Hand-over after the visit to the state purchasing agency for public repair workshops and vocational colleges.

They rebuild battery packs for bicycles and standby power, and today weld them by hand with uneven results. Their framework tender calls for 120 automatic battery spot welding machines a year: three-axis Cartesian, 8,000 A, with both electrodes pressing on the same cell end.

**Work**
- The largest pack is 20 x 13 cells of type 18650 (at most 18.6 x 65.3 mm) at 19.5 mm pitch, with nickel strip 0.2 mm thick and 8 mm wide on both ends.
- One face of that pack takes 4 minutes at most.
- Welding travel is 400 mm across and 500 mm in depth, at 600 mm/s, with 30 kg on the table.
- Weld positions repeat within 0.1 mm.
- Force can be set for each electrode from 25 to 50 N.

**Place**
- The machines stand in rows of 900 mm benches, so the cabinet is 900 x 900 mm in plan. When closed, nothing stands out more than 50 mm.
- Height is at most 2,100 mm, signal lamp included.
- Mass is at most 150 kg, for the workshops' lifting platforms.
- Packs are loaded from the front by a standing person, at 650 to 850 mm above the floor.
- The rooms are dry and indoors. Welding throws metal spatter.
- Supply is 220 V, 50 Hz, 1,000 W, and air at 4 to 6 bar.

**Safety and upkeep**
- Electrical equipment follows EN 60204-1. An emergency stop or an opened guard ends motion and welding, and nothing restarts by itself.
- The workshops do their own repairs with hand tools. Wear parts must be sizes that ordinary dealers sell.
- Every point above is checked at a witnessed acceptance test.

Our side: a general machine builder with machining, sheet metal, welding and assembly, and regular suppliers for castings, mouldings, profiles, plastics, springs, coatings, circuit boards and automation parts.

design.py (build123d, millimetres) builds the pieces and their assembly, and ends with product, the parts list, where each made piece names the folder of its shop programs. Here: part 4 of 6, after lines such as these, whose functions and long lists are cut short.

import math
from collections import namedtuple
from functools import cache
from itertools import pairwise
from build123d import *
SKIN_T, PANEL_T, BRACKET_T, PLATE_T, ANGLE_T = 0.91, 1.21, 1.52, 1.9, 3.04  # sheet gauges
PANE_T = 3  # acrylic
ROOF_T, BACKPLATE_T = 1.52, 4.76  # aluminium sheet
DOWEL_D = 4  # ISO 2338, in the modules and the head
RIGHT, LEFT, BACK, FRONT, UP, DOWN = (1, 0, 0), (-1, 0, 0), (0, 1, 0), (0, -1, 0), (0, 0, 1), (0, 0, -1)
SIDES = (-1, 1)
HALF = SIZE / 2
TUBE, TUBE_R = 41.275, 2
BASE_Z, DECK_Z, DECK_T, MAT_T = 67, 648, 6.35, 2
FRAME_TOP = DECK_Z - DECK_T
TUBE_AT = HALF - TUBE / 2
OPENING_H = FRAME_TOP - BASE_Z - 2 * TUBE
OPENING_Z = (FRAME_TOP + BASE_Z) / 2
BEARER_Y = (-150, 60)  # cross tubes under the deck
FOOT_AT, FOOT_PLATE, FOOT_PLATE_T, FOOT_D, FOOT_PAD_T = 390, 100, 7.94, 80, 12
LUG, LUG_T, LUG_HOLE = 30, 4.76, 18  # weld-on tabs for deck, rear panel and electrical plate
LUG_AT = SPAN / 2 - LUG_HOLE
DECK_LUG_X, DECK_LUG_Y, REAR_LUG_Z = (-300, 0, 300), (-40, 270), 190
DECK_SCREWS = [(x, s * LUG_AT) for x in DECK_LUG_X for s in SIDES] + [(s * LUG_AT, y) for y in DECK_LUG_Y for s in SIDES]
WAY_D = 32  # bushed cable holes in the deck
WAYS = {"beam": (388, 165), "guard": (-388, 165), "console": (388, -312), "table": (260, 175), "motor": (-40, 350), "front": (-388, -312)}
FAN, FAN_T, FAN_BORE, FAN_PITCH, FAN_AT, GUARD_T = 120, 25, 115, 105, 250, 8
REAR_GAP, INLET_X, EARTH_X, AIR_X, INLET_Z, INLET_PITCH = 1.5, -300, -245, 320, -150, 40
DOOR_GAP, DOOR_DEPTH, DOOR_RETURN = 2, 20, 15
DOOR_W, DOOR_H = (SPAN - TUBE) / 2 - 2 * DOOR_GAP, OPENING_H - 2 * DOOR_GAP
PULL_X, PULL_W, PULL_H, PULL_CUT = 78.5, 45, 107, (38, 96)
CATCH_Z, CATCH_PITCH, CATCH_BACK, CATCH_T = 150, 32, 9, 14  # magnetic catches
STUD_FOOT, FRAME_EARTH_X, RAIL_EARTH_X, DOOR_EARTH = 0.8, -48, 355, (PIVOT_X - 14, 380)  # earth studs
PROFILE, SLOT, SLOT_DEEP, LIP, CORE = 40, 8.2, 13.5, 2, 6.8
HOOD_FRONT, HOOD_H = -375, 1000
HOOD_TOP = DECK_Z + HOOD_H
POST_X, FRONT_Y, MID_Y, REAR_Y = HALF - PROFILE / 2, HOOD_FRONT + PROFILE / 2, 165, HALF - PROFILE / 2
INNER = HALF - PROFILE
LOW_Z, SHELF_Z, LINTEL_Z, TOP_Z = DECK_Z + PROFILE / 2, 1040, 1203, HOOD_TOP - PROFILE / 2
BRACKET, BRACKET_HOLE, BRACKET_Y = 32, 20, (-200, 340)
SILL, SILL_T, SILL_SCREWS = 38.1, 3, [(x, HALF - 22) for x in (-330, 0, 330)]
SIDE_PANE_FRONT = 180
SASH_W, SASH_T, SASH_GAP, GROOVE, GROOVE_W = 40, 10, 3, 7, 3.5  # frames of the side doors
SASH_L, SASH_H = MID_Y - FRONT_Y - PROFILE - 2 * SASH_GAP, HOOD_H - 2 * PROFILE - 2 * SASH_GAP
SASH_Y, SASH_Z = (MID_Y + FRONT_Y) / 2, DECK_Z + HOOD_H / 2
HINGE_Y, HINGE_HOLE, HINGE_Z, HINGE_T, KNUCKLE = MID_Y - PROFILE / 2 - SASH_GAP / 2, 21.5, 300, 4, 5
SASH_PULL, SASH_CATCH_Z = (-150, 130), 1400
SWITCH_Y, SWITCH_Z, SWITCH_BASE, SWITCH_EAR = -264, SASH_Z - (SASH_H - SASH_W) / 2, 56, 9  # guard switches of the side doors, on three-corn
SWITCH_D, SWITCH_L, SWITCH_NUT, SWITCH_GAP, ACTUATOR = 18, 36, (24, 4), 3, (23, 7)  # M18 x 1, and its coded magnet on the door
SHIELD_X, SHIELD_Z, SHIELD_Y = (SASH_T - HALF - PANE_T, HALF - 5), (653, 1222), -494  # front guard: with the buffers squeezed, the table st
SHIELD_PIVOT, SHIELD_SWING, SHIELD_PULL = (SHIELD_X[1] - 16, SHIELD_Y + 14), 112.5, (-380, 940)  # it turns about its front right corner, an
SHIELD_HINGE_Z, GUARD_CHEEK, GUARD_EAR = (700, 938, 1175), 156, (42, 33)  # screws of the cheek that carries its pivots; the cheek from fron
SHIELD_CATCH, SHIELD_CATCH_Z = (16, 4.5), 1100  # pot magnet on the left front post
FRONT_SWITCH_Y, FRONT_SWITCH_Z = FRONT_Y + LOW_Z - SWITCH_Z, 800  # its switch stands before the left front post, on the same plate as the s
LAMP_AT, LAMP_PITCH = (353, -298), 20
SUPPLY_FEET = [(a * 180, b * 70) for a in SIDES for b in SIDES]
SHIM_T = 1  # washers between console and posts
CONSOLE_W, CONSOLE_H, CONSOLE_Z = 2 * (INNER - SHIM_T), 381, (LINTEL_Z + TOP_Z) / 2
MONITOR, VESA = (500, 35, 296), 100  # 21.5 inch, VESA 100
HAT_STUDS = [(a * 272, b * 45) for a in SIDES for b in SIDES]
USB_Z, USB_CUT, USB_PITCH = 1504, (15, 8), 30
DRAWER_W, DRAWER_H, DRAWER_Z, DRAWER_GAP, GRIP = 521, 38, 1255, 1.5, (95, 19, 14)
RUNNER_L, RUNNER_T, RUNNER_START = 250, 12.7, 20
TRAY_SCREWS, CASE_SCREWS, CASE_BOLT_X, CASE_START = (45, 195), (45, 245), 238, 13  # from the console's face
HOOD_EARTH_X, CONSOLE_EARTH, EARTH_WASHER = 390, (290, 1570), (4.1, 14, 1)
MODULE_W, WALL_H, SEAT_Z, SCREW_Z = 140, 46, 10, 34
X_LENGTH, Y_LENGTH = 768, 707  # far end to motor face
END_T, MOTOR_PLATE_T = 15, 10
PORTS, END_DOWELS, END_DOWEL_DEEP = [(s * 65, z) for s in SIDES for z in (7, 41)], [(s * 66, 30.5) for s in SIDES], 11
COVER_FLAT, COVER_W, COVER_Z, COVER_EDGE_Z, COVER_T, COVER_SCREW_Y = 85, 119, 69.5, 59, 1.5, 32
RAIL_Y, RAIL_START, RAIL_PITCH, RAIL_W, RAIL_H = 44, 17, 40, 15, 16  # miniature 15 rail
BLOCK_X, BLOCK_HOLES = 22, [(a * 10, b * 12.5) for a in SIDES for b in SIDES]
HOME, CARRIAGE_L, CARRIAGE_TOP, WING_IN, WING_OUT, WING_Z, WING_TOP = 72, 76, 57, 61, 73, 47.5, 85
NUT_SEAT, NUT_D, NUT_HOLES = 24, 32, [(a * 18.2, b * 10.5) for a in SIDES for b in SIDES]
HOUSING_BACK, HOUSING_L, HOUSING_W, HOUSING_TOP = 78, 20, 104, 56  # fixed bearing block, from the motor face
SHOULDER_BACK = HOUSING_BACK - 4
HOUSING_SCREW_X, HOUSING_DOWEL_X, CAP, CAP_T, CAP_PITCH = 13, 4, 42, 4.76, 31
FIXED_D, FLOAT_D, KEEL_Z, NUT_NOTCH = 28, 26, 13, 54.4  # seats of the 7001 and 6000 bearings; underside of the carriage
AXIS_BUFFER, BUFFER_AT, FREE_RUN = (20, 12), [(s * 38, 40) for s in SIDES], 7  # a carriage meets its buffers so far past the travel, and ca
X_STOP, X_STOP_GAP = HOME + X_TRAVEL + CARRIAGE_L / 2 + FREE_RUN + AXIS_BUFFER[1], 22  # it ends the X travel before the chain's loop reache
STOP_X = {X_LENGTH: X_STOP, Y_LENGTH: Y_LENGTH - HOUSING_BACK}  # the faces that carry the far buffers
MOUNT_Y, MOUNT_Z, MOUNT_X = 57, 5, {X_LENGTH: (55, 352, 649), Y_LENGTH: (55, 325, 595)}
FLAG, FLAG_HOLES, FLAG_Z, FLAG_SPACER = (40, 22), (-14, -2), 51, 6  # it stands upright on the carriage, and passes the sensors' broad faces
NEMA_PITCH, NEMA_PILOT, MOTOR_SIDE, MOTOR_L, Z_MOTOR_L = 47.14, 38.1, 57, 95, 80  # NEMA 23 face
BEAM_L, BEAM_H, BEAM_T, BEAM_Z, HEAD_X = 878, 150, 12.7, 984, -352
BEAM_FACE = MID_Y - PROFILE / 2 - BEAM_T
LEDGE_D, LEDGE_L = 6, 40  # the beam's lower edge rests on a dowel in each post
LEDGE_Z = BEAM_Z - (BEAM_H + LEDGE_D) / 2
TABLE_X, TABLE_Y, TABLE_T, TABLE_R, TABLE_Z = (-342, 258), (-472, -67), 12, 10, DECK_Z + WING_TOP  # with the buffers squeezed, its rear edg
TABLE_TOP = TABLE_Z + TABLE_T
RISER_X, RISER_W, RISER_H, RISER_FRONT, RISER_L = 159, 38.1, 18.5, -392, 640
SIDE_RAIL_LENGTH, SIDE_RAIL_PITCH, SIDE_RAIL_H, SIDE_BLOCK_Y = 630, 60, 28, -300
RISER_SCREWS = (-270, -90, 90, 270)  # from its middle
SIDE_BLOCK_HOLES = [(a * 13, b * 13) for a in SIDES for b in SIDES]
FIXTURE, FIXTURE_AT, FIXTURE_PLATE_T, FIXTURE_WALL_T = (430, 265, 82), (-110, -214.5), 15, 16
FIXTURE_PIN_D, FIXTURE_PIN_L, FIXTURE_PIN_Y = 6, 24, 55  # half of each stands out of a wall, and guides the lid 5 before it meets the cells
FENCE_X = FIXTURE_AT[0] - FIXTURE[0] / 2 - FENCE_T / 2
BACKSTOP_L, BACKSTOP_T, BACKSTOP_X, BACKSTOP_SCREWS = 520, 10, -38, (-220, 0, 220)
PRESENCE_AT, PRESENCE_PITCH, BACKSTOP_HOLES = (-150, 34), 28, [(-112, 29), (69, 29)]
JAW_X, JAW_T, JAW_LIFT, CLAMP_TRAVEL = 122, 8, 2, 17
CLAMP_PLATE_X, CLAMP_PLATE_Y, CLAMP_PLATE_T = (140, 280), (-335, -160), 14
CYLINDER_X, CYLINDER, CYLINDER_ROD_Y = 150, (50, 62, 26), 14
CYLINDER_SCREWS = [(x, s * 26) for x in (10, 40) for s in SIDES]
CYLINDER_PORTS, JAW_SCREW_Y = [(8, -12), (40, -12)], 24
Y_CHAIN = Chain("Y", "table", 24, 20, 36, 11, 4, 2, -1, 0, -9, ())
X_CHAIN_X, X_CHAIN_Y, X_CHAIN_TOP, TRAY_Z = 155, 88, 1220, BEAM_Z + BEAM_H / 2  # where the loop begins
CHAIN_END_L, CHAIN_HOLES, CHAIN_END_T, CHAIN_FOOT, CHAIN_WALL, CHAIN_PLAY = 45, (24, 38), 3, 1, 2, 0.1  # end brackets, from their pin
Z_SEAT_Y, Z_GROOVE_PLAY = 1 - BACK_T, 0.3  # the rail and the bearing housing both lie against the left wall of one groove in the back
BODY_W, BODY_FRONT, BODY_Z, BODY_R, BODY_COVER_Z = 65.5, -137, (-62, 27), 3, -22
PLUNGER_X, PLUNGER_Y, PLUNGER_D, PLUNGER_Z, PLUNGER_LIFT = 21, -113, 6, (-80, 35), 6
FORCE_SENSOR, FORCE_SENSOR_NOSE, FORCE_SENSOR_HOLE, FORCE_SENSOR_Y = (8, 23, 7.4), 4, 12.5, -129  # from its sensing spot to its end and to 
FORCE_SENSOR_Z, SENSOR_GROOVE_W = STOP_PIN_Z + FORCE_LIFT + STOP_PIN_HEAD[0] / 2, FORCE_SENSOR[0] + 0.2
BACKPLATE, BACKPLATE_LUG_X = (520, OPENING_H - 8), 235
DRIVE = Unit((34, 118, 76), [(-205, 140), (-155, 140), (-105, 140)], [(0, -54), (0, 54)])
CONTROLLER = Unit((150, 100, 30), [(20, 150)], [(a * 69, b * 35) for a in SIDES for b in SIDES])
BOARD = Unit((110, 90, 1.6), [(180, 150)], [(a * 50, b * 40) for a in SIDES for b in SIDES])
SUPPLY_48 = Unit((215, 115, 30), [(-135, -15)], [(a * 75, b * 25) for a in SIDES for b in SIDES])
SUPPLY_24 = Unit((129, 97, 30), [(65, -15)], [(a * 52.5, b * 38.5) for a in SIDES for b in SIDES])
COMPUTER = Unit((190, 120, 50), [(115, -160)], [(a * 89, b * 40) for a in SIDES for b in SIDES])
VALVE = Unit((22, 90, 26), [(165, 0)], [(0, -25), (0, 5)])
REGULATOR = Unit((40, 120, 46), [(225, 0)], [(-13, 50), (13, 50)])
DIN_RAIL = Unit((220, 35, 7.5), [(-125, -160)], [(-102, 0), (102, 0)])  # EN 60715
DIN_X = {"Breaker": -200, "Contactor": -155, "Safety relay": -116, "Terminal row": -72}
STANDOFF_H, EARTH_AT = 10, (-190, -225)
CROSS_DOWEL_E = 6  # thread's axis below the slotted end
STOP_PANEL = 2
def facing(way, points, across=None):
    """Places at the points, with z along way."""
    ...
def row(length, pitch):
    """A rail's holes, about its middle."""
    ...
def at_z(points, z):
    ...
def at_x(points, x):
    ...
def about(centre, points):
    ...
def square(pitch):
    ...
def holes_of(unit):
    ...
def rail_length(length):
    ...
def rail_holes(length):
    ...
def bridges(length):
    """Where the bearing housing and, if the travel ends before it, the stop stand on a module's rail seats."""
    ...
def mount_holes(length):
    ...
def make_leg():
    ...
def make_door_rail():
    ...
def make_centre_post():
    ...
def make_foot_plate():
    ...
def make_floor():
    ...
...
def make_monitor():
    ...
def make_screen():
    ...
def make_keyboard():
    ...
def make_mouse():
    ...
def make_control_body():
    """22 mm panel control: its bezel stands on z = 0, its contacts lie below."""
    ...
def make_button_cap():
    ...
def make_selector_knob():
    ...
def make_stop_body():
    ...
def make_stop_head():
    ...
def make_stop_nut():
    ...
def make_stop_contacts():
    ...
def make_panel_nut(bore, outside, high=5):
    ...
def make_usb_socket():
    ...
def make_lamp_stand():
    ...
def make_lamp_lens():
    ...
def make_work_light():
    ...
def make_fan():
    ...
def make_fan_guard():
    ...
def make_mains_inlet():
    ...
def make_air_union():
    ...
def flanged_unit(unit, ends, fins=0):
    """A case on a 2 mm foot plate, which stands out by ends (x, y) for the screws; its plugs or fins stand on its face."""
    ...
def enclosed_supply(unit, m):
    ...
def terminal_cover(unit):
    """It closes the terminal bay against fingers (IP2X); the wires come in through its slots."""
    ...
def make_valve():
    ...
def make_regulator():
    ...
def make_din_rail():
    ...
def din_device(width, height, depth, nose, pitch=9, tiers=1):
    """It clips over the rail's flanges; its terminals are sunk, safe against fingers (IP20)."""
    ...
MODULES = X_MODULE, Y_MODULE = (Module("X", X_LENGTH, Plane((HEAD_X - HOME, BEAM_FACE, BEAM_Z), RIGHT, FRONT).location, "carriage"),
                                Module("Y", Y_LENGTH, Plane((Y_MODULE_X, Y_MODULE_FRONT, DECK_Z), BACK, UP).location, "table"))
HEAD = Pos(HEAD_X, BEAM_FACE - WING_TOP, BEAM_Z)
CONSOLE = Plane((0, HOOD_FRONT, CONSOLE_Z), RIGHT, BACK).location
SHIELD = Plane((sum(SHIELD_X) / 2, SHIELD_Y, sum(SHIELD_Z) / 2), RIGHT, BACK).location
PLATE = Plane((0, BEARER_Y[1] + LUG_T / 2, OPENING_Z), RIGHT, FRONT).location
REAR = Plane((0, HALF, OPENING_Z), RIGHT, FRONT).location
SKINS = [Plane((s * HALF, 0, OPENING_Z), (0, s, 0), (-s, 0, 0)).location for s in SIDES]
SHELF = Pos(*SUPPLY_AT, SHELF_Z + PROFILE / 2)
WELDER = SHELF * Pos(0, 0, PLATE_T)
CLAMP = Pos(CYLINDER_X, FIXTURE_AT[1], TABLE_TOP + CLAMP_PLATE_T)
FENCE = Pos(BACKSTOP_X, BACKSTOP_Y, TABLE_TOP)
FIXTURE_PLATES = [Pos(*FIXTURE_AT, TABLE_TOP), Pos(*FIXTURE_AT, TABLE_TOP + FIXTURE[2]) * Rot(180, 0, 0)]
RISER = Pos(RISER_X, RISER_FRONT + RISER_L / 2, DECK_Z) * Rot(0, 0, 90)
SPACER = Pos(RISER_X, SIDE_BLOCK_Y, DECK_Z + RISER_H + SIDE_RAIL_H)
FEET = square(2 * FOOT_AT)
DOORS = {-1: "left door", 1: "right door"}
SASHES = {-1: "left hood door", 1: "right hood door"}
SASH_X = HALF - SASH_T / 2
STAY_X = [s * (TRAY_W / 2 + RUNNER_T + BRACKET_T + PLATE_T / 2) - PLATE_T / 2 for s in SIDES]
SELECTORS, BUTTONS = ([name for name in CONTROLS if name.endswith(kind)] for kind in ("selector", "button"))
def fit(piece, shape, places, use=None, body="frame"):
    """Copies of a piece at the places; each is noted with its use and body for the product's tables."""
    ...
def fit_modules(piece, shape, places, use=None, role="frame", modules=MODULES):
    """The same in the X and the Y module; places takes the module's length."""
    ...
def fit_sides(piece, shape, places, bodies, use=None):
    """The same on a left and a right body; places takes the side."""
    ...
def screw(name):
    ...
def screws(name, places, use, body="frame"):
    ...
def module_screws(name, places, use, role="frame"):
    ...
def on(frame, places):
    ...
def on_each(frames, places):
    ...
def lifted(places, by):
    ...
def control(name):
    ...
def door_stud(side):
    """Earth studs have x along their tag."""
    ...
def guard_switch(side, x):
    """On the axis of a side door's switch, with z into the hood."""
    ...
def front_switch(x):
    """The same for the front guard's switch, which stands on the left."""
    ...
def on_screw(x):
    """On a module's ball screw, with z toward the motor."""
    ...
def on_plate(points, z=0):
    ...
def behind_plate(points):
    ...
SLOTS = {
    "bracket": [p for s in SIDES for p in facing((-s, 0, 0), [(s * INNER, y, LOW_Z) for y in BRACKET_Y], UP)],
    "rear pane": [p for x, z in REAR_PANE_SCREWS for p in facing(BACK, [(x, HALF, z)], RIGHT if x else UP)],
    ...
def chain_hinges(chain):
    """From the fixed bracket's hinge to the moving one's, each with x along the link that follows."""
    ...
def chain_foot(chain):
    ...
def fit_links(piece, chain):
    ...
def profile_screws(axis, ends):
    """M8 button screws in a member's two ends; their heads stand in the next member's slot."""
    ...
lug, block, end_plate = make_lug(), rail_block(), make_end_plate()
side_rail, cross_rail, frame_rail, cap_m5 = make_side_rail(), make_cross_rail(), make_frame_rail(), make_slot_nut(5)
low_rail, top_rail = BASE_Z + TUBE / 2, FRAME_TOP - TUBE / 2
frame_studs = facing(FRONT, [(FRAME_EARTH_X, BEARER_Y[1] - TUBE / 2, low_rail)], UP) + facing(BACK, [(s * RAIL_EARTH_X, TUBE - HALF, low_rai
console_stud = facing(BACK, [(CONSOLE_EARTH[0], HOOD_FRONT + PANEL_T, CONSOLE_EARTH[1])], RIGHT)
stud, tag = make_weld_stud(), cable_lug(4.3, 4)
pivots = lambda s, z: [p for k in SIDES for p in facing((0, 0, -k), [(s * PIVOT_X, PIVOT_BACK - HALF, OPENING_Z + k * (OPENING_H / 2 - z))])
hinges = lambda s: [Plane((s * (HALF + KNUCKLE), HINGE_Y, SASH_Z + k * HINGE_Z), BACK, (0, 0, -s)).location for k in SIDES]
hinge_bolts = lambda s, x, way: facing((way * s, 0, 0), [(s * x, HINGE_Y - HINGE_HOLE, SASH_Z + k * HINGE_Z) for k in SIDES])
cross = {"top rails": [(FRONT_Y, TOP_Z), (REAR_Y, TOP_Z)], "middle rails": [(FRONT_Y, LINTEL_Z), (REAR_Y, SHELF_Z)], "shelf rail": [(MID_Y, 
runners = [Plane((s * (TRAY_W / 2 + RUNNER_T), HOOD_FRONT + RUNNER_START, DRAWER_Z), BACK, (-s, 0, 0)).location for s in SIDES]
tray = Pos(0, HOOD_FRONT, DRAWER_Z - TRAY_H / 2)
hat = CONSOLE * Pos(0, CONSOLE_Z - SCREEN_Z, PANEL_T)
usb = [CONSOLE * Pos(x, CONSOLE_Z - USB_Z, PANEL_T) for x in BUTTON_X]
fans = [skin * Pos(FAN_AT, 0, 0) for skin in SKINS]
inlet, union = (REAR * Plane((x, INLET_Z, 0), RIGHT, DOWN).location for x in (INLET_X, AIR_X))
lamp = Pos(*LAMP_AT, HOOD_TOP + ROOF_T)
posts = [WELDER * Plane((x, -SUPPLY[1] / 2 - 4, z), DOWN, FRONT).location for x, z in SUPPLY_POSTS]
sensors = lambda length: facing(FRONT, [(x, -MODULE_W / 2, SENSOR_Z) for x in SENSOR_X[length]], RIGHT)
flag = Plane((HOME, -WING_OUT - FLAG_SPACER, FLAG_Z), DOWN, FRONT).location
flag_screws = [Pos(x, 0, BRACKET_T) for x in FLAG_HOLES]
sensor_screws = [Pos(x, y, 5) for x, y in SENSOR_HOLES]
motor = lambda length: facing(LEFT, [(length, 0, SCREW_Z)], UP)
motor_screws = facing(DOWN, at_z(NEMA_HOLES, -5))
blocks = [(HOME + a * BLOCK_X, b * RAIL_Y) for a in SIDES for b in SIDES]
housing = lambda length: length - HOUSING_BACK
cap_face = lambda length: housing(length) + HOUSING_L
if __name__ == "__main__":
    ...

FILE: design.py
    z_rail = lambda z: [HEAD * Plane((0, Z_SEAT_Y, z), UP, FRONT).location]
    dowel, head_dowel, axis_buffer = make_dowel(DOWEL_D, 16), make_dowel(DOWEL_D, 12), make_buffer(*AXIS_BUFFER)
    x_stop = X_MODULE.place * Pos(X_STOP, 0, 0)
    walls = [Pos(FIXTURE_AT[0] + s * FIXTURE_WALL_X, FIXTURE_AT[1], TABLE_TOP + FIXTURE[2] / 2) * Rot(0, 0, 90 - 90 * s) for s in SIDES]
    force_sensors = on(HEAD, facing(FRONT, [(s * PLUNGER_X, FORCE_SENSOR_Y, FORCE_SENSOR_Z) for s in SIDES], RIGHT))
    keeper = HEAD * Pos(0, PLUNGER_Y, BODY_Z[0])
    all_guards = lambda x: guard_switch(-1, x) + guard_switch(1, x) + front_switch(x)
    shield_pivots = lambda z: [p for k in SIDES for p in facing((0, 0, -k), [(*SHIELD_PIVOT, sum(SHIELD_Z) / 2 + k * ((SHIELD_Z[1] - SHIELD_Z[0]) / 2 + DOOR_GAP - z))])]
    strike_bolt = lambda x, way: facing(way, [(x, HOOD_FRONT - SHIELD_CATCH[1] - BRACKET_HOLE, SHIELD_CATCH_Z)])
    anchor_screws = lambda c: on(chain_hinges(c)[0], [Pos(-k, c.hole, CHAIN_END_T - c.height / 2) for k in CHAIN_HOLES])
    presence = FENCE * Plane((PRESENCE_AT[0], BACKSTOP_T / 2, PRESENCE_AT[1]), LEFT, BACK).location
    jaw = Pos(JAW_X + JAW_T / 2, FIXTURE_AT[1], TABLE_TOP + JAW_LIFT) * Rot(0, 0, 90)
    din = lambda name: on_plate([(DIN_X[name], DIN_RAIL.at[0][1])])

    assembly = Compound(children=[
        *fit("Leg", make_leg(), [Pos(x, y, OPENING_Z) for x, y in square(2 * TUBE_AT)]),  # Leg
        *fit("Frame rail", frame_rail, facing(BACK, [(s * TUBE_AT, 0, z) for s in SIDES for z in (low_rail, top_rail)], RIGHT), "side tubes"),  # Frame rail
        *fit("Frame rail", frame_rail, facing(RIGHT, [(0, TUBE_AT, low_rail), (0, TUBE_AT, top_rail), (0, BEARER_Y[1], low_rail), *[(0, y, top_rail) for y in BEARER_Y]], UP), "cross tubes"),  # Frame rail
        *fit("Door rail", make_door_rail(), [Plane((0, -TUBE_AT, z), (0, 0, s), (-s, 0, 0)).location for s, z in ((1, low_rail), (-1, top_rail))]),  # Door rail
        *fit("Centre post", make_centre_post(), [Pos(0, -TUBE_AT, OPENING_Z)]),  # Centre post
        *fit("Foot plate", make_foot_plate(), [Pos(x, y, BASE_Z - FOOT_PLATE_T) for x, y in FEET]),  # Foot plate
        *fit("Foot nut", make_panel_nut(16, *WELD_NUT), [Pos(x, y, BASE_Z) for x, y in FEET]),  # Foot nut
        *fit("Floor", make_floor(), [Pos(0, 0, BASE_Z - SKIN_T)]),  # Floor
        *fit("Lug", lug, [p for x, y in DECK_SCREWS for p in facing(UP, [(x, y, FRAME_TOP)], (-x, 0, 0) if abs(x) == LUG_AT else (0, -y, 0))], "deck lugs"),  # Lug
        *fit("Lug", lug, [p for a in SIDES for b in SIDES for p in facing(BACK, [(a * LUG_AT, HALF - SKIN_T, OPENING_Z + b * REAR_LUG_Z)], (-a, 0, 0))], "rear lugs"),  # Lug
        *fit("Lug", lug, on(PLATE, [p for a in SIDES for b in SIDES for p in facing(DOWN, [(a * BACKPLATE_LUG_X, b * (OPENING_H / 2 - LUG_HOLE), 0)], (0, -b, 0))]), "plate lugs"),  # Lug
        *fit("Side skin", make_side_skin(), SKINS),  # Side skin
        *fit("Weld stud", stud, frame_studs, "frame studs"),  # Weld stud
        *fit("Earth tag", tag, lifted(frame_studs, STUD_FOOT), "frame tags"),  # Earth tag
        *fit("Nut M4", make_nut(4), lifted(frame_studs, STUD_FOOT + 2.5), "frame tag nuts"),  # Nut M4
        *fit("Levelling foot", make_foot(), [Pos(x, y, 0) for x, y in FEET]),  # Levelling foot
        *fit("Foot pad", make_foot_pad(), [Pos(x, y, 0) for x, y in FEET]),  # Foot pad
        *fit("Foot lock nut", make_nut(16), [Pos(x, y, BASE_Z - FOOT_PLATE_T - NUT[16][1]) for x, y in FEET]),  # Foot lock nut
        *fit("Rivet nut", make_rivet_nut(), pivots(-1, 0) + pivots(1, 0)),  # Rivet nut
        *fit("Door washer", make_ring(6.2, 12, 1), pivots(-1, 1) + pivots(1, 1)),  # Door washer
        *fit("Pivot screw", make_pivot_screw(), pivots(-1, 4) + pivots(1, 4)),  # Pivot screw
        *fit_sides("Door", make_door(), lambda s: [Plane((s * (TUBE / 2 + DOOR_GAP + DOOR_W / 2), -HALF, OPENING_Z), (-s, 0, 0), BACK).location], DOORS),  # Door
        *fit_sides("Weld stud", stud, door_stud, DOORS, "stud"),  # Weld stud
        *fit_sides("Earth tag", tag, lambda s: lifted(door_stud(s), STUD_FOOT), DOORS, "tag"),  # Earth tag
        *fit_sides("Nut M4", make_nut(4), lambda s: lifted(door_stud(s), STUD_FOOT + 2.5), DOORS, "tag nut"),  # Nut M4
        *fit_sides("Door pull", flush_pull(PANEL_T), lambda s: facing(FRONT, [(s * PULL_X, -HALF, OPENING_Z)], RIGHT), DOORS),  # Door pull
        *fit("Magnetic catch", make_catch(), [Plane((s * TUBE / 2, DOOR_DEPTH - HALF, OPENING_Z + CATCH_Z), (0, 0, -s), (s, 0, 0)).location for s in SIDES], "door catches"),  # Magnetic catch
        *fit("Tapping screw", make_tapping_screw(), [p for s in SIDES for p in facing((s, 0, 0), [(s * (TUBE / 2 + CATCH_T), DOOR_DEPTH + CATCH_BACK - HALF, OPENING_Z + CATCH_Z + k * CATCH_PITCH / 2) for k in SIDES])]),  # Tapping screw
        *fit("Fan", make_fan(), lifted(fans, SKIN_T)),  # Fan
        *fit("Fan filter", make_fan_guard(), [fan * Rot(180, 0, 0) for fan in fans]),  # Fan filter
        *screws("Countersunk screw M4x40", on_each(fans, facing(DOWN, at_z(square(FAN_PITCH), -GUARD_T))), "fan screws"),  # Countersunk screw M4x40
        *fit("Nut M4", make_nut(4), on_each(fans, facing(UP, at_z(square(FAN_PITCH), SKIN_T + FAN_T))), "fan nuts"),  # Nut M4
        *fit("Rear panel", make_rear_panel(), [REAR]),  # Rear panel
        *screws("Button screw M5x8", on(REAR, facing(DOWN, [(a * LUG_AT, b * REAR_LUG_Z, 0) for a in SIDES for b in SIDES])), "rear panel screws"),  # Button screw M5x8
        *fit("Mains inlet", make_mains_inlet(), [inlet]),  # Mains inlet
        *screws("Button screw M3x8", on(inlet, [Pos(s * INLET_PITCH / 2, 0, 3) for s in SIDES]), "inlet screws"),  # Button screw M3x8
        *fit("Nut M3", make_nut(3), on(inlet, facing(DOWN, [(s * INLET_PITCH / 2, 0, -SKIN_T) for s in SIDES], BACK)), "inlet nuts"),  # Nut M3
        *screws("Button screw M4x10", on(REAR, facing(DOWN, [(EARTH_X, INLET_Z, 0)])), "earth screw"),  # Button screw M4x10
        *fit("Earth tag", tag, on(REAR, facing(UP, [(EARTH_X, INLET_Z, SKIN_T)], BACK)), "panel earth tag"),  # Earth tag
        *fit("Nut M4", make_nut(4), on(REAR, facing(UP, [(EARTH_X, INLET_Z, SKIN_T + 2.5)])), "earth nut"),  # Nut M4
        *fit("Air union", make_air_union(), [union]),  # Air union
        *fit("Union nut", make_panel_nut(14, 17), [union * Rot(180, 0, 0) * Pos(0, 0, SKIN_T)]),  # Union nut

        *fit("Electrical plate", make_electrical_plate(), [PLATE]),  # Electrical plate
        *screws("Button screw M5x10", behind_plate([(a * BACKPLATE_LUG_X, b * (OPENING_H / 2 - LUG_HOLE)) for a in SIDES for b in SIDES]), "plate screws"),  # Button screw M5x10
        *fit("Stepper drive", flanged_unit(DRIVE, (0, 11)), on_plate(DRIVE.at)),  # Stepper drive
        *fit("Motion controller", flanged_unit(CONTROLLER, (12, 0)), on_plate(CONTROLLER.at)),  # Motion controller
        *fit("Computer", flanged_unit(COMPUTER, (12, 0), fins=16), on_plate(COMPUTER.at)),  # Computer
        *fit("Air regulator", make_regulator(), on_plate(REGULATOR.at)),  # Air regulator
        *screws("Button screw M4x6", on_plate([p for unit in (DRIVE, CONTROLLER, COMPUTER, REGULATOR) for p in holes_of(unit)], 2) + on_plate(holes_of(DIN_RAIL), 1), "unit screws"),  # Button screw M4x6
        *fit("Clamp valve", make_valve(), on_plate(VALVE.at)),  # Clamp valve
        *screws("Cap screw M4x30", on_plate(holes_of(VALVE), VALVE.size[2]), "unit screws"),  # Cap screw M4x30
        *fit("Drive power supply", enclosed_supply(SUPPLY_48, 4), on_plate(SUPPLY_48.at)),  # Drive power supply
        *fit("Drive supply cover", terminal_cover(SUPPLY_48), on_plate(SUPPLY_48.at), "Drive power supply"),  # Drive supply cover
        *screws("Button screw M4x8", behind_plate(holes_of(SUPPLY_48)), "screws behind the plate"),  # Button screw M4x8
        *fit("Control power supply", enclosed_supply(SUPPLY_24, 3), on_plate(SUPPLY_24.at)),  # Control power supply
        *fit("Control supply cover", terminal_cover(SUPPLY_24), on_plate(SUPPLY_24.at), "Control power supply"),  # Control supply cover
        *screws("Button screw M3x8", behind_plate(holes_of(SUPPLY_24) + holes_of(BOARD)), "screws behind the plate"),  # Button screw M3x8
        *fit("Standoff", make_standoff(), on_plate(holes_of(BOARD))),  # Standoff
        *fit("Interface board", make_interface_board(), on_plate(BOARD.at, STANDOFF_H)),  # Interface board
        *screws("Button screw M3x6", on_plate(holes_of(BOARD), STANDOFF_H + BOARD.size[2]), "board screws"),  # Button screw M3x6
        *fit("DIN rail", make_din_rail(), on_plate(DIN_RAIL.at)),  # DIN rail
        *fit("Breaker", din_device(36, 82, 52, 22), din("Breaker")),  # Breaker
        *fit("Contactor", din_device(45, 78, 66, 18), din("Contactor")),  # Contactor
        *fit("Safety relay", din_device(22.5, 100, 84, 26, 7, 2), din("Safety relay")),  # Safety relay
        *fit("Terminal row", din_device(56, 62, 36, 8), din("Terminal row")),  # Terminal row
        *fit("Earth tag", tag, on_plate([EARTH_AT])),  # Earth tag
        *screws("Button screw M4x8", on_plate([EARTH_AT], 2.5), "unit screws"),  # Button screw M4x8

        *fit("Deck", make_deck(), [Pos(0, 0, DECK_Z)]),  # Deck
        *screws("Countersunk screw M5x12", facing(UP, at_z(DECK_SCREWS, DECK_Z)), "deck screws"),  # Countersunk screw M5x12
        *fit("Mat", make_mat(), [Pos(0, 0, DECK_Z)]),  # Mat
        *fit("Cable bushing", make_bushing(WAY_D, MAT_T + DECK_T), facing(UP, at_z(WAYS.values(), DECK_Z + MAT_T))),  # Cable bushing

        *fit_modules("X base", make_x_base(), lambda n: [Pos()], "base", modules=[X_MODULE]),  # X base
        *fit_modules("Y base", make_y_base(), lambda n: [Pos()], "base", modules=[Y_MODULE]),  # Y base
        *fit_modules("Cap screw M5x10", screw("Cap screw M5x10"), lambda n: facing(UP, at_z(mount_holes(n), MOUNT_Z)), "mount screws", modules=[Y_MODULE]),  # Cap screw M5x10
        *fit_modules("Cap screw M5x16", screw("Cap screw M5x16"), lambda n: facing(UP, at_z(mount_holes(n), MOUNT_Z)), "mount screws", modules=[X_MODULE]),  # Cap screw M5x16
        *fit_modules("X rail", profile_rail(rail_length(X_LENGTH)), lambda n: [Pos(RAIL_START + rail_length(n) / 2, s * RAIL_Y, SEAT_Z) for s in SIDES], "rails", modules=[X_MODULE]),  # X rail
        *fit_modules("Y rail", profile_rail(rail_length(Y_LENGTH)), lambda n: [Pos(RAIL_START + rail_length(n) / 2, s * RAIL_Y, SEAT_Z) for s in SIDES], "rails", modules=[Y_MODULE]),  # Y rail
        *module_screws("Cap screw M3x12", lambda n: facing(UP, at_z(rail_holes(n), SEAT_Z + 5.5)), "rail screws"),  # Cap screw M3x12
        *fit_modules("Rail block", block, lambda n: [Pos(x, y, SEAT_Z) for x, y in blocks], role="carriage"),  # Rail block
        *fit_modules("Carriage", make_carriage(), lambda n: [Pos(HOME, 0, 0)], role="carriage"),  # Carriage
        *module_screws("Cap screw M3x12", lambda n: facing(UP, at_z([p for b in blocks for p in about(b, BLOCK_HOLES)], SEAT_Z + RAIL_H + 8.5)), "block screws", "carriage"),  # Cap screw M3x12
        *fit_modules("X ball screw", ball_screw(X_LENGTH - SHOULDER_BACK - END_T), lambda n: facing(LEFT, [(n - SHOULDER_BACK, 0, SCREW_Z)]), "ball screw", "screw", [X_MODULE]),  # X ball screw

        *fit_modules("Y ball screw", ball_screw(Y_LENGTH - SHOULDER_BACK - END_T), lambda n: facing(LEFT, [(n - SHOULDER_BACK, 0, SCREW_Z)]), "ball screw", "screw", [Y_MODULE]),  # Y ball screw
        *fit_modules("X ball nut", ball_nut(16, NUT_D, 28, 53, 38, NUT_HOLES), lambda n: facing(LEFT, [(HOME + NUT_SEAT, 0, SCREW_Z)], BACK), "ball nut", "carriage", [X_MODULE]),  # X ball nut
        *fit_modules("Y ball nut", ball_nut(16, NUT_D, 28, 53, 38, NUT_HOLES), lambda n: facing(LEFT, [(HOME + NUT_SEAT, 0, SCREW_Z)], BACK), "ball nut", "carriage", [Y_MODULE]),  # Y ball nut
        *module_screws("Cap screw M4x20", lambda n: facing(RIGHT, at_x(about((0, SCREW_Z), NUT_HOLES), HOME + NUT_SEAT + 10)), "nut screws", "carriage"),  # Cap screw M4x20
        *fit_modules("Bearing housing", make_bearing_housing(), lambda n: [Pos(housing(n), 0, 0)]),  # Bearing housing
        *fit_modules("Housing dowel", dowel, lambda n: [Pos(x + HOUSING_DOWEL_X, s * RAIL_Y, 1) for x in bridges(n) for s in SIDES]),  # Housing dowel
        *fit_modules("Housing dowel", dowel, lambda n: facing(LEFT, at_x(END_DOWELS, END_T + 9)) + facing(RIGHT, at_x(END_DOWELS, n - MOTOR_PLATE_T - 9)), "end dowels"),  # Housing dowel
        *fit("X stop", make_x_stop(), [x_stop]),  # X stop
        *screws("Cap screw M5x35", on(x_stop, facing(UP, [(HOUSING_SCREW_X, s * RAIL_Y, HOUSING_TOP - 20) for s in SIDES])), "X stop screws"),  # Cap screw M5x35
        *module_screws("Cap screw M5x35", lambda n: facing(UP, [(housing(n) + HOUSING_SCREW_X, s * RAIL_Y, HOUSING_TOP - 20) for s in SIDES]), "housing screws"),  # Cap screw M5x35
        *fit_modules("Fixed bearing outer ring", make_ring(17.3, FIXED_D, 8), lambda n: on_screw(n - SHOULDER_BACK), "first bearing"),  # Fixed bearing outer ring
        *fit_modules("Fixed bearing outer ring", make_ring(17.3, FIXED_D, 8), lambda n: on_screw(n - SHOULDER_BACK + 8), "second bearing"),  # Fixed bearing outer ring
        *fit_modules("Fixed bearing inner ring", make_ring(12, 17.1, 8), lambda n: on_screw(n - SHOULDER_BACK), "first bearing", "screw"),  # Fixed bearing inner ring
        *fit_modules("Fixed bearing inner ring", make_ring(12, 17.1, 8), lambda n: on_screw(n - SHOULDER_BACK + 8), "second bearing", "screw"),  # Fixed bearing inner ring
        *fit_modules("Bearing cap", make_bearing_cap(), lambda n: on_screw(cap_face(n))),  # Bearing cap
        *module_screws("Cap screw M4x12", lambda n: facing(RIGHT, at_x(about((0, SCREW_Z), square(CAP_PITCH)), cap_face(n) + CAP_T)), "cap screws"),  # Cap screw M4x12
        *fit_modules("Bearing spacer", make_ring(12.1, 17, 7), lambda n: on_screw(cap_face(n)), role="screw"),  # Bearing spacer
        *fit_modules("Bearing lock nut", make_spindle_nut(12), lambda n: on_screw(cap_face(n) + 7), role="screw"),  # Bearing lock nut
        *fit_modules("Coupling", coupling(25, 30, 10), lambda n: on_screw(n - 37), role="screw"),  # Coupling
        *fit_modules("Floating bearing outer ring", make_ring(15.3, FLOAT_D, 8), lambda n: on_screw(END_T - 8), "floating bearing"),  # Floating bearing outer ring
        *fit_modules("Floating bearing inner ring", make_ring(10, 15.1, 8), lambda n: on_screw(END_T - 8), "floating bearing", "screw"),  # Floating bearing inner ring
        *fit_modules("Circlip", make_circlip_ring(), lambda n: on_screw(END_T - 9), role="screw"),  # Circlip
        *fit_modules("End plate", end_plate, lambda n: [Pos()]),  # End plate
        *module_screws("Cap screw M4x20", lambda n: facing(LEFT, at_x(PORTS, 4.5)), "end screws"),  # Cap screw M4x20
        *fit_modules("Axis buffer", axis_buffer, lambda n: facing(RIGHT, at_x(BUFFER_AT, END_T)), "end buffers"),  # Axis buffer
        *fit_modules("Axis buffer", axis_buffer, lambda n: facing(LEFT, at_x(BUFFER_AT, STOP_X[n])), "far buffers"),  # Axis buffer
        *fit_modules("Motor plate", make_motor_plate(), lambda n: [Pos(n, 0, 0) * Rot(0, 0, 180)]),  # Motor plate
        *module_screws("Cap screw M4x16", lambda n: facing(RIGHT, at_x(PORTS, n - 4.5)), "motor plate screws"),  # Cap screw M4x16
        *fit_modules("Axis motor", stepper(MOTOR_L), motor, "motor"),  # Axis motor
        *fit_modules("Axis motor shaft", make_motor_shaft(), motor, "motor", "screw"),  # Axis motor shaft
        *module_screws("Cap screw M5x12", lambda n: on_each(motor(n), motor_screws), "motor screws"),  # Cap screw M5x12
        *fit_modules("Axis sensor", make_axis_sensor(), sensors, "sensors"),  # Axis sensor
        *module_screws("Cap screw M3x10", lambda n: on_each(sensors(n), sensor_screws), "sensor screws"),  # Cap screw M3x10
        *fit_modules("Sensor flag", make_sensor_flag(), lambda n: [flag], role="carriage"),  # Sensor flag
        *fit_modules("Flag spacer", make_ring(3.2, 6, FLAG_SPACER), lambda n: on(flag, [Pos(x, 0, -FLAG_SPACER) for x in FLAG_HOLES]), role="carriage"),  # Flag spacer
        *module_screws("Button screw M3x12", lambda n: on(flag, flag_screws), "flag screws", "carriage"),  # Button screw M3x12
        *fit_modules("X cover", make_x_cover(), lambda n: [Pos()], "cover", modules=[X_MODULE]),  # X cover
        *fit_modules("Y cover", make_y_cover(), lambda n: [Pos()], "cover", modules=[Y_MODULE]),  # Y cover
        *module_screws("Button screw M3x8", lambda n: facing(UP, [(x, s * COVER_SCREW_Y, COVER_Z + COVER_T) for x in (END_T / 2, n - MOTOR_PLATE_T / 2) for s in SIDES]), "cover screws"),  # Button screw M3x8

        *fit("Riser", make_riser(), [RISER]),  # Riser
        *screws("Cap screw M5x16", on(RISER, facing(UP, [(x, 0, RISER_H - 8.5) for x in RISER_SCREWS])), "riser screws"),  # Cap screw M5x16
        *fit("Side guide rail", profile_rail(SIDE_RAIL_LENGTH, 15, SIDE_RAIL_PITCH, 4.5, 7.5, 5.3), [RISER * Pos(0, 0, RISER_H)]),  # Side guide rail
        *screws("Cap screw M4x16", on(RISER, facing(UP, [(x, 0, RISER_H + 9.7) for x in row(SIDE_RAIL_LENGTH, SIDE_RAIL_PITCH)])), "side guide screws"),  # Cap screw M4x16
        *fit("Side guide block", rail_block(61.4, 39.4, 34, SIDE_RAIL_H, 15, SIDE_BLOCK_HOLES, 4), [SPACER * Pos(0, 0, -SIDE_RAIL_H) * Rot(0, 0, 90)], body="table"),  # Side guide block
        *fit("Table spacer", make_table_spacer(), [SPACER], body="table"),  # Table spacer
        *screws("Cap screw M4x16", on(SPACER, facing(UP, at_z(SIDE_BLOCK_HOLES, 12))), "spacer screws", "table"),  # Cap screw M4x16
        *fit("Table", make_table(), [Pos(0, 0, TABLE_Z)], body="table"),  # Table
        *screws("Countersunk screw M5x20", facing(UP, at_z(TABLE_SCREWS, TABLE_TOP)), "table screws", "table"),  # Countersunk screw M5x20
        *fit("Side fence", make_side_fence(), [Pos(FENCE_X, FIXTURE_AT[1], TABLE_TOP) * Rot(0, 0, 90)], body="table"),  # Side fence
        *fit("Rear fence", make_rear_fence(), [FENCE], body="table"),  # Rear fence
        *screws("Button screw M5x20", facing(DOWN, at_z(FENCE_HOLES, TABLE_Z)), "fence screws", "table"),  # Button screw M5x20
        *fit("Presence switch", make_presence_switch(), [presence], body="table"),  # Presence switch
        *screws("Button screw M3x8", on(presence, [Pos(s * PRESENCE_PITCH / 2, 0, 3) for s in SIDES]), "presence screws", "table"),  # Button screw M3x8
        *fit("Cylinder plate", make_cylinder_plate(), [CLAMP * Pos(0, 0, -CLAMP_PLATE_T)], body="table"),  # Cylinder plate
        *screws("Cap screw M5x25", facing(UP, at_z(CLAMP_HOLES, TABLE_TOP + CLAMP_PLATE_T)), "cylinder plate screws", "table"),  # Cap screw M5x25
        *fit("Clamp cylinder", make_cylinder_body(), [CLAMP], "cylinder", "table"),  # Clamp cylinder
        *fit("Clamp cylinder rods", make_cylinder_rods(), [CLAMP], "cylinder", "jaw"),  # Clamp cylinder rods
        *screws("Cap screw M4x30", on(CLAMP, facing(UP, at_z(CYLINDER_SCREWS, CYLINDER[2] - 4.5))), "cylinder screws", "table"),  # Cap screw M4x30
        *fit("Speed elbow", make_speed_elbow(), on(CLAMP, facing(UP, at_z(CYLINDER_PORTS, CYLINDER[2]), (1, 0.5, 0))), body="table"),  # Speed elbow
        *fit("Clamp jaw", make_clamp_jaw(), [jaw], body="jaw"),  # Clamp jaw
        *screws("Countersunk screw M5x16", on(jaw, facing(BACK, [(s * JAW_SCREW_Y, JAW_T / 2, CLAMP_PLATE_T + CYLINDER[2] / 2 - JAW_LIFT) for s in SIDES])), "jaw screws", "jaw"),  # Countersunk screw M5x16
        *fit("Fixture plate", make_fixture_plate(), FIXTURE_PLATES, body="table"),  # Fixture plate
        *fit("Fixture wall", make_fixture_wall(), walls, body="table"),  # Fixture wall
        *fit("Fixture pin", make_dowel(FIXTURE_PIN_D, FIXTURE_PIN_L), on_each(walls, [Pos(0, FIXTURE_PIN_Y, (FIXTURE_WALL_H - FIXTURE_PIN_L) / 2)]), body="table"),  # Fixture pin
        *fit("Cross dowel", make_cross_dowel_barrel(), on_each(walls, facing(RIGHT, at_x(CROSS_DOWELS, CROSS_DOWEL_E), UP)), body="table"),  # Cross dowel
        *screws("Countersunk screw M5x35", on_each(FIXTURE_PLATES, facing(DOWN, at_z(FIXTURE_HOLES, 0))), "fixture screws", "table"),  # Countersunk screw M5x35
        *fit("Y chain anchor", chain_end(Y_CHAIN, CHAIN_FOOT, False), chain_hinges(Y_CHAIN)[:1]),  # Y chain anchor
        *fit_links("Y chain link", Y_CHAIN),  # Y chain link
        *fit("Y chain bracket", chain_end(Y_CHAIN, chain_foot(Y_CHAIN), True), chain_hinges(Y_CHAIN)[-1:], body="table"),  # Y chain bracket
        *screws("Button screw M4x10", anchor_screws(Y_CHAIN), "Y anchor screws"),  # Button screw M4x10
        *screws("Countersunk screw M4x20", facing(UP, at_z(Y_CHAIN_HOLES, TABLE_TOP)), "Y chain screws", "table"),  # Countersunk screw M4x20

        *fit("Front post", make_front_post(), [Pos(s * POST_X, FRONT_Y, DECK_Z) for s in SIDES]),  # Front post
        *fit("Rear post", make_rear_post(), [Pos(s * POST_X, REAR_Y, DECK_Z) for s in SIDES]),  # Rear post
        *fit("Mid post", make_mid_post(), [Pos(s * POST_X, MID_Y, DECK_Z + PROFILE) for s in SIDES]),  # Mid post
        *fit("Ledge pin", make_dowel(LEDGE_D, LEDGE_L), facing(FRONT, [(s * POST_X, BEAM_FACE + LEDGE_L, LEDGE_Z) for s in SIDES])),  # Ledge pin
        *fit("Side rail", side_rail, facing(BACK, [(s * POST_X, FRONT_Y + PROFILE / 2, z) for s in SIDES for z in (LOW_Z, TOP_Z)], RIGHT)),  # Side rail
        *[copy for use, places in cross.items() for copy in fit("Cross rail", cross_rail, facing(RIGHT, at_x(places, -INNER), UP), use)],  # Cross rail
        *[copy for use, places in cross.items() for copy in screws("Button screw M8x20", [p for y, z in places for p in profile_screws(RIGHT, [(s * INNER, y, z) for s in SIDES])], f"{use} screws")],  # Button screw M8x20
        *screws("Button screw M8x20", [p for s in SIDES for p in profile_screws(UP, [(s * POST_X, MID_Y, z) for z in (DECK_Z + PROFILE, HOOD_TOP - PROFILE)])], "mid post screws"),  # Button screw M8x20
        *screws("Button screw M8x20", [p for s in SIDES for z in (LOW_Z, TOP_Z) for p in profile_screws(BACK, [(s * POST_X, y, z) for y in (FRONT_Y + PROFILE / 2, REAR_Y - PROFILE / 2)])], "side rail screws"),  # Button screw M8x20
        *fit("Post cap", make_post_cap(), [Pos(s * POST_X, y, HOOD_TOP) for s in SIDES for y in (FRONT_Y, REAR_Y)]),  # Post cap
        *[copy for use, places in SLOTS.items() if use not in ("catch", "guard catch", "earth", "beam") for copy in fit("Slot nut M5", cap_m5, places, f"{use} nuts")],  # Slot nut M5
        *fit("Slot nut M4", make_slot_nut(4), SLOTS["catch"], "catch nuts"),  # Slot nut M4
        *fit("Slot nut M4", make_slot_nut(4), SLOTS["guard catch"], "guard catch nuts"),  # Slot nut M4
        *fit("Slot nut M4", make_slot_nut(4), SLOTS["earth"], "earth nuts"),  # Slot nut M4
        *fit("Contact washer", make_ring(*EARTH_WASHER), SLOTS["earth"]),  # Contact washer
        *fit("Earth tag", tag, lifted(SLOTS["earth"], EARTH_WASHER[2]), "hood tag"),  # Earth tag
        *screws("Button screw M4x10", lifted(SLOTS["earth"], EARTH_WASHER[2] + 2.5), "hood tag screw"),  # Button screw M4x10
        *fit("Slot nut M6", make_slot_nut(6), SLOTS["beam"], "beam nuts"),  # Slot nut M6
        *fit("Hood bracket", make_hood_bracket(), [p for s in SIDES for p in facing(UP, [(s * INNER, y, DECK_Z) for y in BRACKET_Y], (-s, 0, 0))]),  # Hood bracket
        *screws("Button screw M5x12", lifted(SLOTS["bracket"], ANGLE_T), "bracket screws"),  # Button screw M5x12
        *screws("Button screw M5x8", facing(UP, [(s * (INNER - BRACKET_HOLE), y, DECK_Z + ANGLE_T) for s in SIDES for y in BRACKET_Y]), "bracket screws"),  # Button screw M5x8
        *fit("Rear sill", make_rear_sill(), [Pos(0, HALF, DECK_Z) * Rot(0, 0, 180)]),  # Rear sill
        *screws("Button screw M5x8", facing(UP, at_z(SILL_SCREWS, DECK_Z + SILL_T)), "sill screws"),  # Button screw M5x8
        *fit("Rear pane", make_rear_pane(), facing(FRONT, [(0, HALF + PANE_T / 2, SASH_Z)], RIGHT)),  # Rear pane
        *fit("Side pane", make_side_pane(), facing(RIGHT, [(s * (HALF + PANE_T / 2), SIDE_PANE_FRONT, SASH_Z) for s in SIDES], BACK)),  # Side pane
        *screws("Button screw M5x12", lifted(SLOTS["rear pane"] + SLOTS["side pane"], PANE_T), "pane screws"),  # Button screw M5x12
        *fit_sides("Lock stile", make_lock_stile(), lambda s: facing(UP, [(s * SASH_X, SASH_Y - (SASH_L - SASH_W) / 2, SASH_Z)], BACK), SASHES),  # Lock stile
        *fit_sides("Hinge stile", make_hinge_stile(), lambda s: facing(UP, [(s * SASH_X, SASH_Y + (SASH_L - SASH_W) / 2, SASH_Z)], FRONT), SASHES),  # Hinge stile
        *fit_sides("Sash rail", make_sash_rail(), lambda s: facing(BACK, [(s * SASH_X, SASH_Y, SASH_Z + (SASH_H - SASH_W) / 2)], DOWN), SASHES),  # Sash rail
        *fit_sides("Sash bottom rail", make_bottom_rail(), lambda s: facing(BACK, [(s * SASH_X, SASH_Y, SWITCH_Z)], UP), SASHES),  # Sash bottom rail
        *fit_sides("Guard magnet", make_actuator(), lambda s: guard_switch(s, HALF - SASH_T), SASHES),  # Guard magnet
        *fit_sides("Countersunk screw M4x16", screw("Countersunk screw M4x16"), lambda s: guard_switch(s, HALF - SASH_T - ACTUATOR[1]), SASHES, "magnet screw"),  # Countersunk screw M4x16
        *fit("Switch plate", make_switch_plate(), all_guards(INNER)),  # Switch plate
        *screws("Button screw M5x12", lifted(SLOTS["switch"], ANGLE_T), "switch plate screws"),  # Button screw M5x12
        *fit("Guard switch", make_guard_switch(), all_guards(HALF - SASH_T - ACTUATOR[1] - SWITCH_GAP)),  # Guard switch
        *fit("Switch nut", make_panel_nut(SWITCH_D, *SWITCH_NUT), all_guards(INNER + SWITCH_NUT[1]), "outer switch nuts"),  # Switch nut
        *fit("Switch nut", make_panel_nut(SWITCH_D, *SWITCH_NUT), all_guards(INNER - ANGLE_T), "inner switch nuts"),  # Switch nut
        *fit_sides("Door pane", make_door_pane(), lambda s: facing(RIGHT, [(s * SASH_X, SASH_Y, SASH_Z)], BACK), SASHES),  # Door pane
        *fit_sides("Cap screw M4x35", screw("Cap screw M4x35"), lambda s: [p for a in SIDES for p in facing((0, a, 0), [(s * SASH_X, SASH_Y + a * (SASH_L / 2 - 16), SASH_Z + k * (SASH_H - SASH_W) / 2) for k in SIDES])], SASHES, "corner screws"),  # Cap screw M4x35
        *fit_sides("Pane pull", flush_pull(PANE_T), lambda s: facing((s, 0, 0), [(s * (SASH_X + PANE_T / 2), SASH_Y + SASH_PULL[0], SASH_Z + SASH_PULL[1])], BACK), SASHES),  # Pane pull
        *fit_sides("Catch strike", make_strike(), lambda s: facing((-s, 0, 0), [(s * (HALF - SASH_T), SASH_Y - SASH_L / 2 + 8, SASH_CATCH_Z)], UP), SASHES),  # Catch strike
        *[copy for s in SIDES for copy in fit("Hinge post leaf", hinge_leaf(1), hinges(s), f"{SASHES[s]} hinges")],  # Hinge post leaf
        *fit_sides("Hinge door leaf", hinge_leaf(-1), hinges, SASHES, "hinges"),  # Hinge door leaf
        *fit_sides("Button screw M5x20", screw("Button screw M5x20"), lambda s: hinge_bolts(s, HALF + HINGE_T, 1), SASHES, "hinge bolts"),  # Button screw M5x20
        *fit_sides("Nut M5", make_nut(5), lambda s: hinge_bolts(s, HALF - SASH_T, -1), SASHES, "hinge nuts"),  # Nut M5
        *screws("Button screw M5x12", lifted(SLOTS["hinge"], HINGE_T), "hinge screws"),  # Button screw M5x12
        *fit("Front guard", make_front_guard(), [SHIELD], body="front guard"),  # Front guard
        *fit("Pane pull", flush_pull(PANE_T), facing(FRONT, [(SHIELD_PULL[0], SHIELD_Y, SHIELD_PULL[1])], RIGHT), "front guard pull", "front guard"),  # Pane pull
        *fit("Guard cheek", make_guard_cheek(), facing(LEFT, [(HALF + ANGLE_T, SHIELD_Y + GUARD_CHEEK / 2, sum(SHIELD_Z) / 2)], BACK)),  # Guard cheek
        *screws("Button screw M5x12", lifted(SLOTS["guard hinge"], ANGLE_T), "guard hinge screws"),  # Button screw M5x12
        *fit("Rivet nut", make_rivet_nut(), shield_pivots(0), "guard rivet nuts"),  # Rivet nut
        *fit("Door washer", make_ring(6.2, 12, 1), shield_pivots(1), "guard washers"),  # Door washer
        *fit("Guard pivot", make_pivot_screw(5), shield_pivots(6)),  # Guard pivot
        *fit("Guard magnet", make_actuator(), front_switch(HALF - SASH_T), "front guard magnet", "front guard"),  # Guard magnet
        *screws("Countersunk screw M4x16", front_switch(HALF - SASH_T - ACTUATOR[1]), "front guard magnet screw", "front guard"),  # Countersunk screw M4x16
        *fit("Nut M4", make_nut(4), facing(LEFT, [(SHIELD_X[0], FRONT_SWITCH_Y, FRONT_SWITCH_Z)]), "front guard magnet nut", "front guard"),  # Nut M4
        *fit("Guard catch", make_buffer(*SHIELD_CATCH), SLOTS["guard catch"]),  # Guard catch
        *fit("Hood bracket", make_hood_bracket(), facing(RIGHT, [(SHIELD_X[0] + PANE_T, HOOD_FRONT - SHIELD_CATCH[1], SHIELD_CATCH_Z)], FRONT), "front guard strike", "front guard"),  # Hood bracket
        *screws("Button screw M5x12", strike_bolt(SHIELD_X[0], LEFT), "front guard strike screw", "front guard"),  # Button screw M5x12
        *fit("Nut M5", make_nut(5), strike_bolt(SHIELD_X[0] + PANE_T + ANGLE_T, RIGHT), "front guard strike nut", "front guard"),  # Nut M5
        *fit("Magnetic catch", make_catch(), [Plane((s * (POST_X + CATCH_BACK), FRONT_Y + PROFILE / 2, SASH_CATCH_Z), (0, 0, -s), BACK).location for s in SIDES], "hood catches"),  # Magnetic catch
        *screws("Cap screw M4x20", lifted(SLOTS["catch"], CATCH_T), "catch screws"),  # Cap screw M4x20
        *fit("Roof", make_roof(), [Pos(0, 0, HOOD_TOP)]),  # Roof
        *screws("Button screw M5x10", lifted(SLOTS["roof"], ROOF_T), "roof screws"),  # Button screw M5x10
        *fit("Lamp stand", make_lamp_stand(), [lamp], "lamp"),  # Lamp stand
        *fit("Lamp lens", make_lamp_lens(), [lamp], "lamp"),  # Lamp lens
        *screws("Button screw M4x8", on(lamp, [p * Pos(0, 0, -ROOF_T) * Rot(180, 0, 0) for p in PolarLocations(LAMP_PITCH, 4)]), "lamp screws"),  # Button screw M4x8
        *fit("Work light", make_work_light(), facing(BACK, [(0, FRONT_Y + PROFILE / 2, LINTEL_Z)], RIGHT)),  # Work light
        *screws("Button screw M5x10", lifted(SLOTS["light"], 2), "light screws"),  # Button screw M5x10
        *fit("Beam duct", slotted_duct(40, 40, 250, 187.5), [Pos(INNER - 20, MID_Y, DECK_Z + 62)]),  # Beam duct
        *fit("Console duct", slotted_duct(30, 40, 560, 467.5), [Pos(INNER + 10, FRONT_Y + PROFILE, DECK_Z + 90)]),  # Console duct

        *fit("Shelf", make_shelf(), [SHELF]),  # Shelf
        *screws("Button screw M5x10", lifted(SLOTS["shelf"], PLATE_T), "shelf screws"),  # Button screw M5x10
        *fit("Welding supply", make_supply_case(), [WELDER], "welding supply"),  # Welding supply
        *fit("Supply terminal panel", make_supply_panel(), [WELDER], "welding supply"),  # Supply terminal panel
        *fit("Supply output post", make_supply_post(), posts, "welding supply"),  # Supply output post
        *screws("Cap screw M6x12", on(SHELF, facing(DOWN, at_z(SUPPLY_FEET, 0))), "supply screws"),  # Cap screw M6x12
        *fit("Cable lug M8", cable_lug(8.4, 13), [posts[0] * Pos(0, 0, 14) * Rot(0, 0, -90), posts[1] * Pos(0, 0, 14)], "supply lugs"),  # Cable lug M8
        *screws("Cap screw M8x12", lifted(posts, 16.5), "supply lug screws"),  # Cap screw M8x12

        *fit("Console", make_console(), [CONSOLE]),  # Console
        *fit("Console shim", make_ring(5.3, 10, SHIM_T), SLOTS["console"]),  # Console shim
        *screws("Button screw M5x10", lifted(SLOTS["console"], SHIM_T + PANEL_T), "console screws"),  # Button screw M5x10
        *fit("Weld stud", stud, on(hat, facing(UP, at_z(HAT_STUDS, 0))) + console_stud, "console studs"),  # Weld stud
        *fit("Earth tag", tag, lifted(console_stud, STUD_FOOT), "console tag"),  # Earth tag
        *fit("Monitor", make_monitor(), [hat], "monitor"),  # Monitor
        *fit("Screen", make_screen(), [hat], "monitor"),  # Screen
        *fit("Monitor bracket", make_monitor_bracket(), [hat]),  # Monitor bracket
        *screws("Button screw M4x8", on(hat, facing(UP, at_z(square(VESA), MONITOR[1] + BRACKET_T))), "monitor screws"),  # Button screw M4x8
        *fit("Nut M4", make_nut(4), on(hat, facing(UP, at_z(HAT_STUDS, BRACKET_T))) + lifted(console_stud, STUD_FOOT + 2.5), "stud nuts"),  # Nut M4
        *fit("USB socket", make_usb_socket(), usb),  # USB socket
        *screws("Button screw M3x6", on_each(usb, facing(DOWN, [(s * USB_PITCH / 2, 0, -PANEL_T) for s in SIDES])), "USB screws"),  # Button screw M3x6
        *[copy for name in SELECTORS for copy in fit("Selector body", make_control_body(), control(name), name)],  # Selector body
        *[copy for name in SELECTORS for copy in fit("Selector knob", make_selector_knob(), control(name), name, name)],  # Selector knob
        *[copy for name in BUTTONS for copy in fit("Push button body", make_control_body(), control(name), name)],  # Push button body
        *fit("Weld button", make_button_cap(), control("Weld button")),  # Weld button
        *fit("Reset button", make_button_cap(), control("Reset button")),  # Reset button
        *fit("Start button", make_button_cap(), control("Start button")),  # Start button
        *fit("Control nut", make_panel_nut(22, 26), [control(name)[0] * Rot(180, 0, 0) * Pos(0, 0, PANEL_T) for name in SELECTORS + BUTTONS]),  # Control nut
        *fit("Emergency stop body", make_stop_body(), control("Emergency stop"), "Emergency stop"),  # Emergency stop body
        *fit("Emergency stop", make_stop_head(), control("Emergency stop")),  # Emergency stop
        *fit("Emergency stop nut", make_stop_nut(), lifted(control("Emergency stop"), STOP_PANEL - PANEL_T)),  # Emergency stop nut
        *fit("Emergency stop contacts", make_stop_contacts(), control("Emergency stop")),  # Emergency stop contacts
        *fit("Drawer case", make_drawer_case(), [Pos(0, HOOD_FRONT, LINTEL_Z + PROFILE / 2)]),  # Drawer case
        *screws("Button screw M5x10", lifted(SLOTS["case"], BRACKET_T), "case screws"),  # Button screw M5x10
        *fit("Drawer slide", make_runner_fixed(), runners, "runners"),  # Drawer slide
        *fit("Drawer slide runner", make_runner_moving(), runners, "runners", "drawer"),  # Drawer slide runner
        *fit("Drawer stay", make_drawer_stay(), [Pos(x, FRONT_Y + PROFILE / 2, TOP_Z) for x in STAY_X]),  # Drawer stay
        *screws("Button screw M5x10", lifted(SLOTS["stay"], PLATE_T), "stay screws"),  # Button screw M5x10
        *screws("Button screw M4x6", on_each(runners, facing(DOWN, [(CASE_SCREWS[0] - RUNNER_START, 0, -BRACKET_T)])), "runner screws"),  # Button screw M4x6
        *screws("Button screw M4x8", on_each(runners, facing(DOWN, [(CASE_SCREWS[1] - RUNNER_START, 0, -BRACKET_T - PLATE_T)])), "runner screws"),  # Button screw M4x8
        *fit("Drawer tray", make_drawer_tray(), [tray], body="drawer"),  # Drawer tray
        *fit("Drawer front", make_drawer_front(), [CONSOLE * Pos(0, CONSOLE_Z - DRAWER_Z, 0)], body="drawer"),  # Drawer front
        *screws("Button screw M4x6", on_each(runners, facing(UP, [(y - RUNNER_START, 0, RUNNER_T + PANEL_T) for y in TRAY_SCREWS])), "tray screws", "drawer"),  # Button screw M4x6
        *fit("Keyboard", make_keyboard(), [tray * Pos(-45, 110, PANEL_T)], body="drawer"),  # Keyboard
        *fit("Mouse", make_mouse(), [tray * Pos(190, 110, PANEL_T)], body="drawer"),  # Mouse

        *fit("Beam plate", make_beam_plate(), facing(FRONT, [(0, BEAM_FACE, BEAM_Z)], RIGHT)),  # Beam plate
        *screws("Cap screw M6x20", lifted(SLOTS["beam"], BEAM_T), "beam screws"),  # Cap screw M6x20
        *fit("Chain tray", make_chain_tray(), [Pos(0, BEAM_FACE + BEAM_T, TRAY_Z)]),  # Chain tray
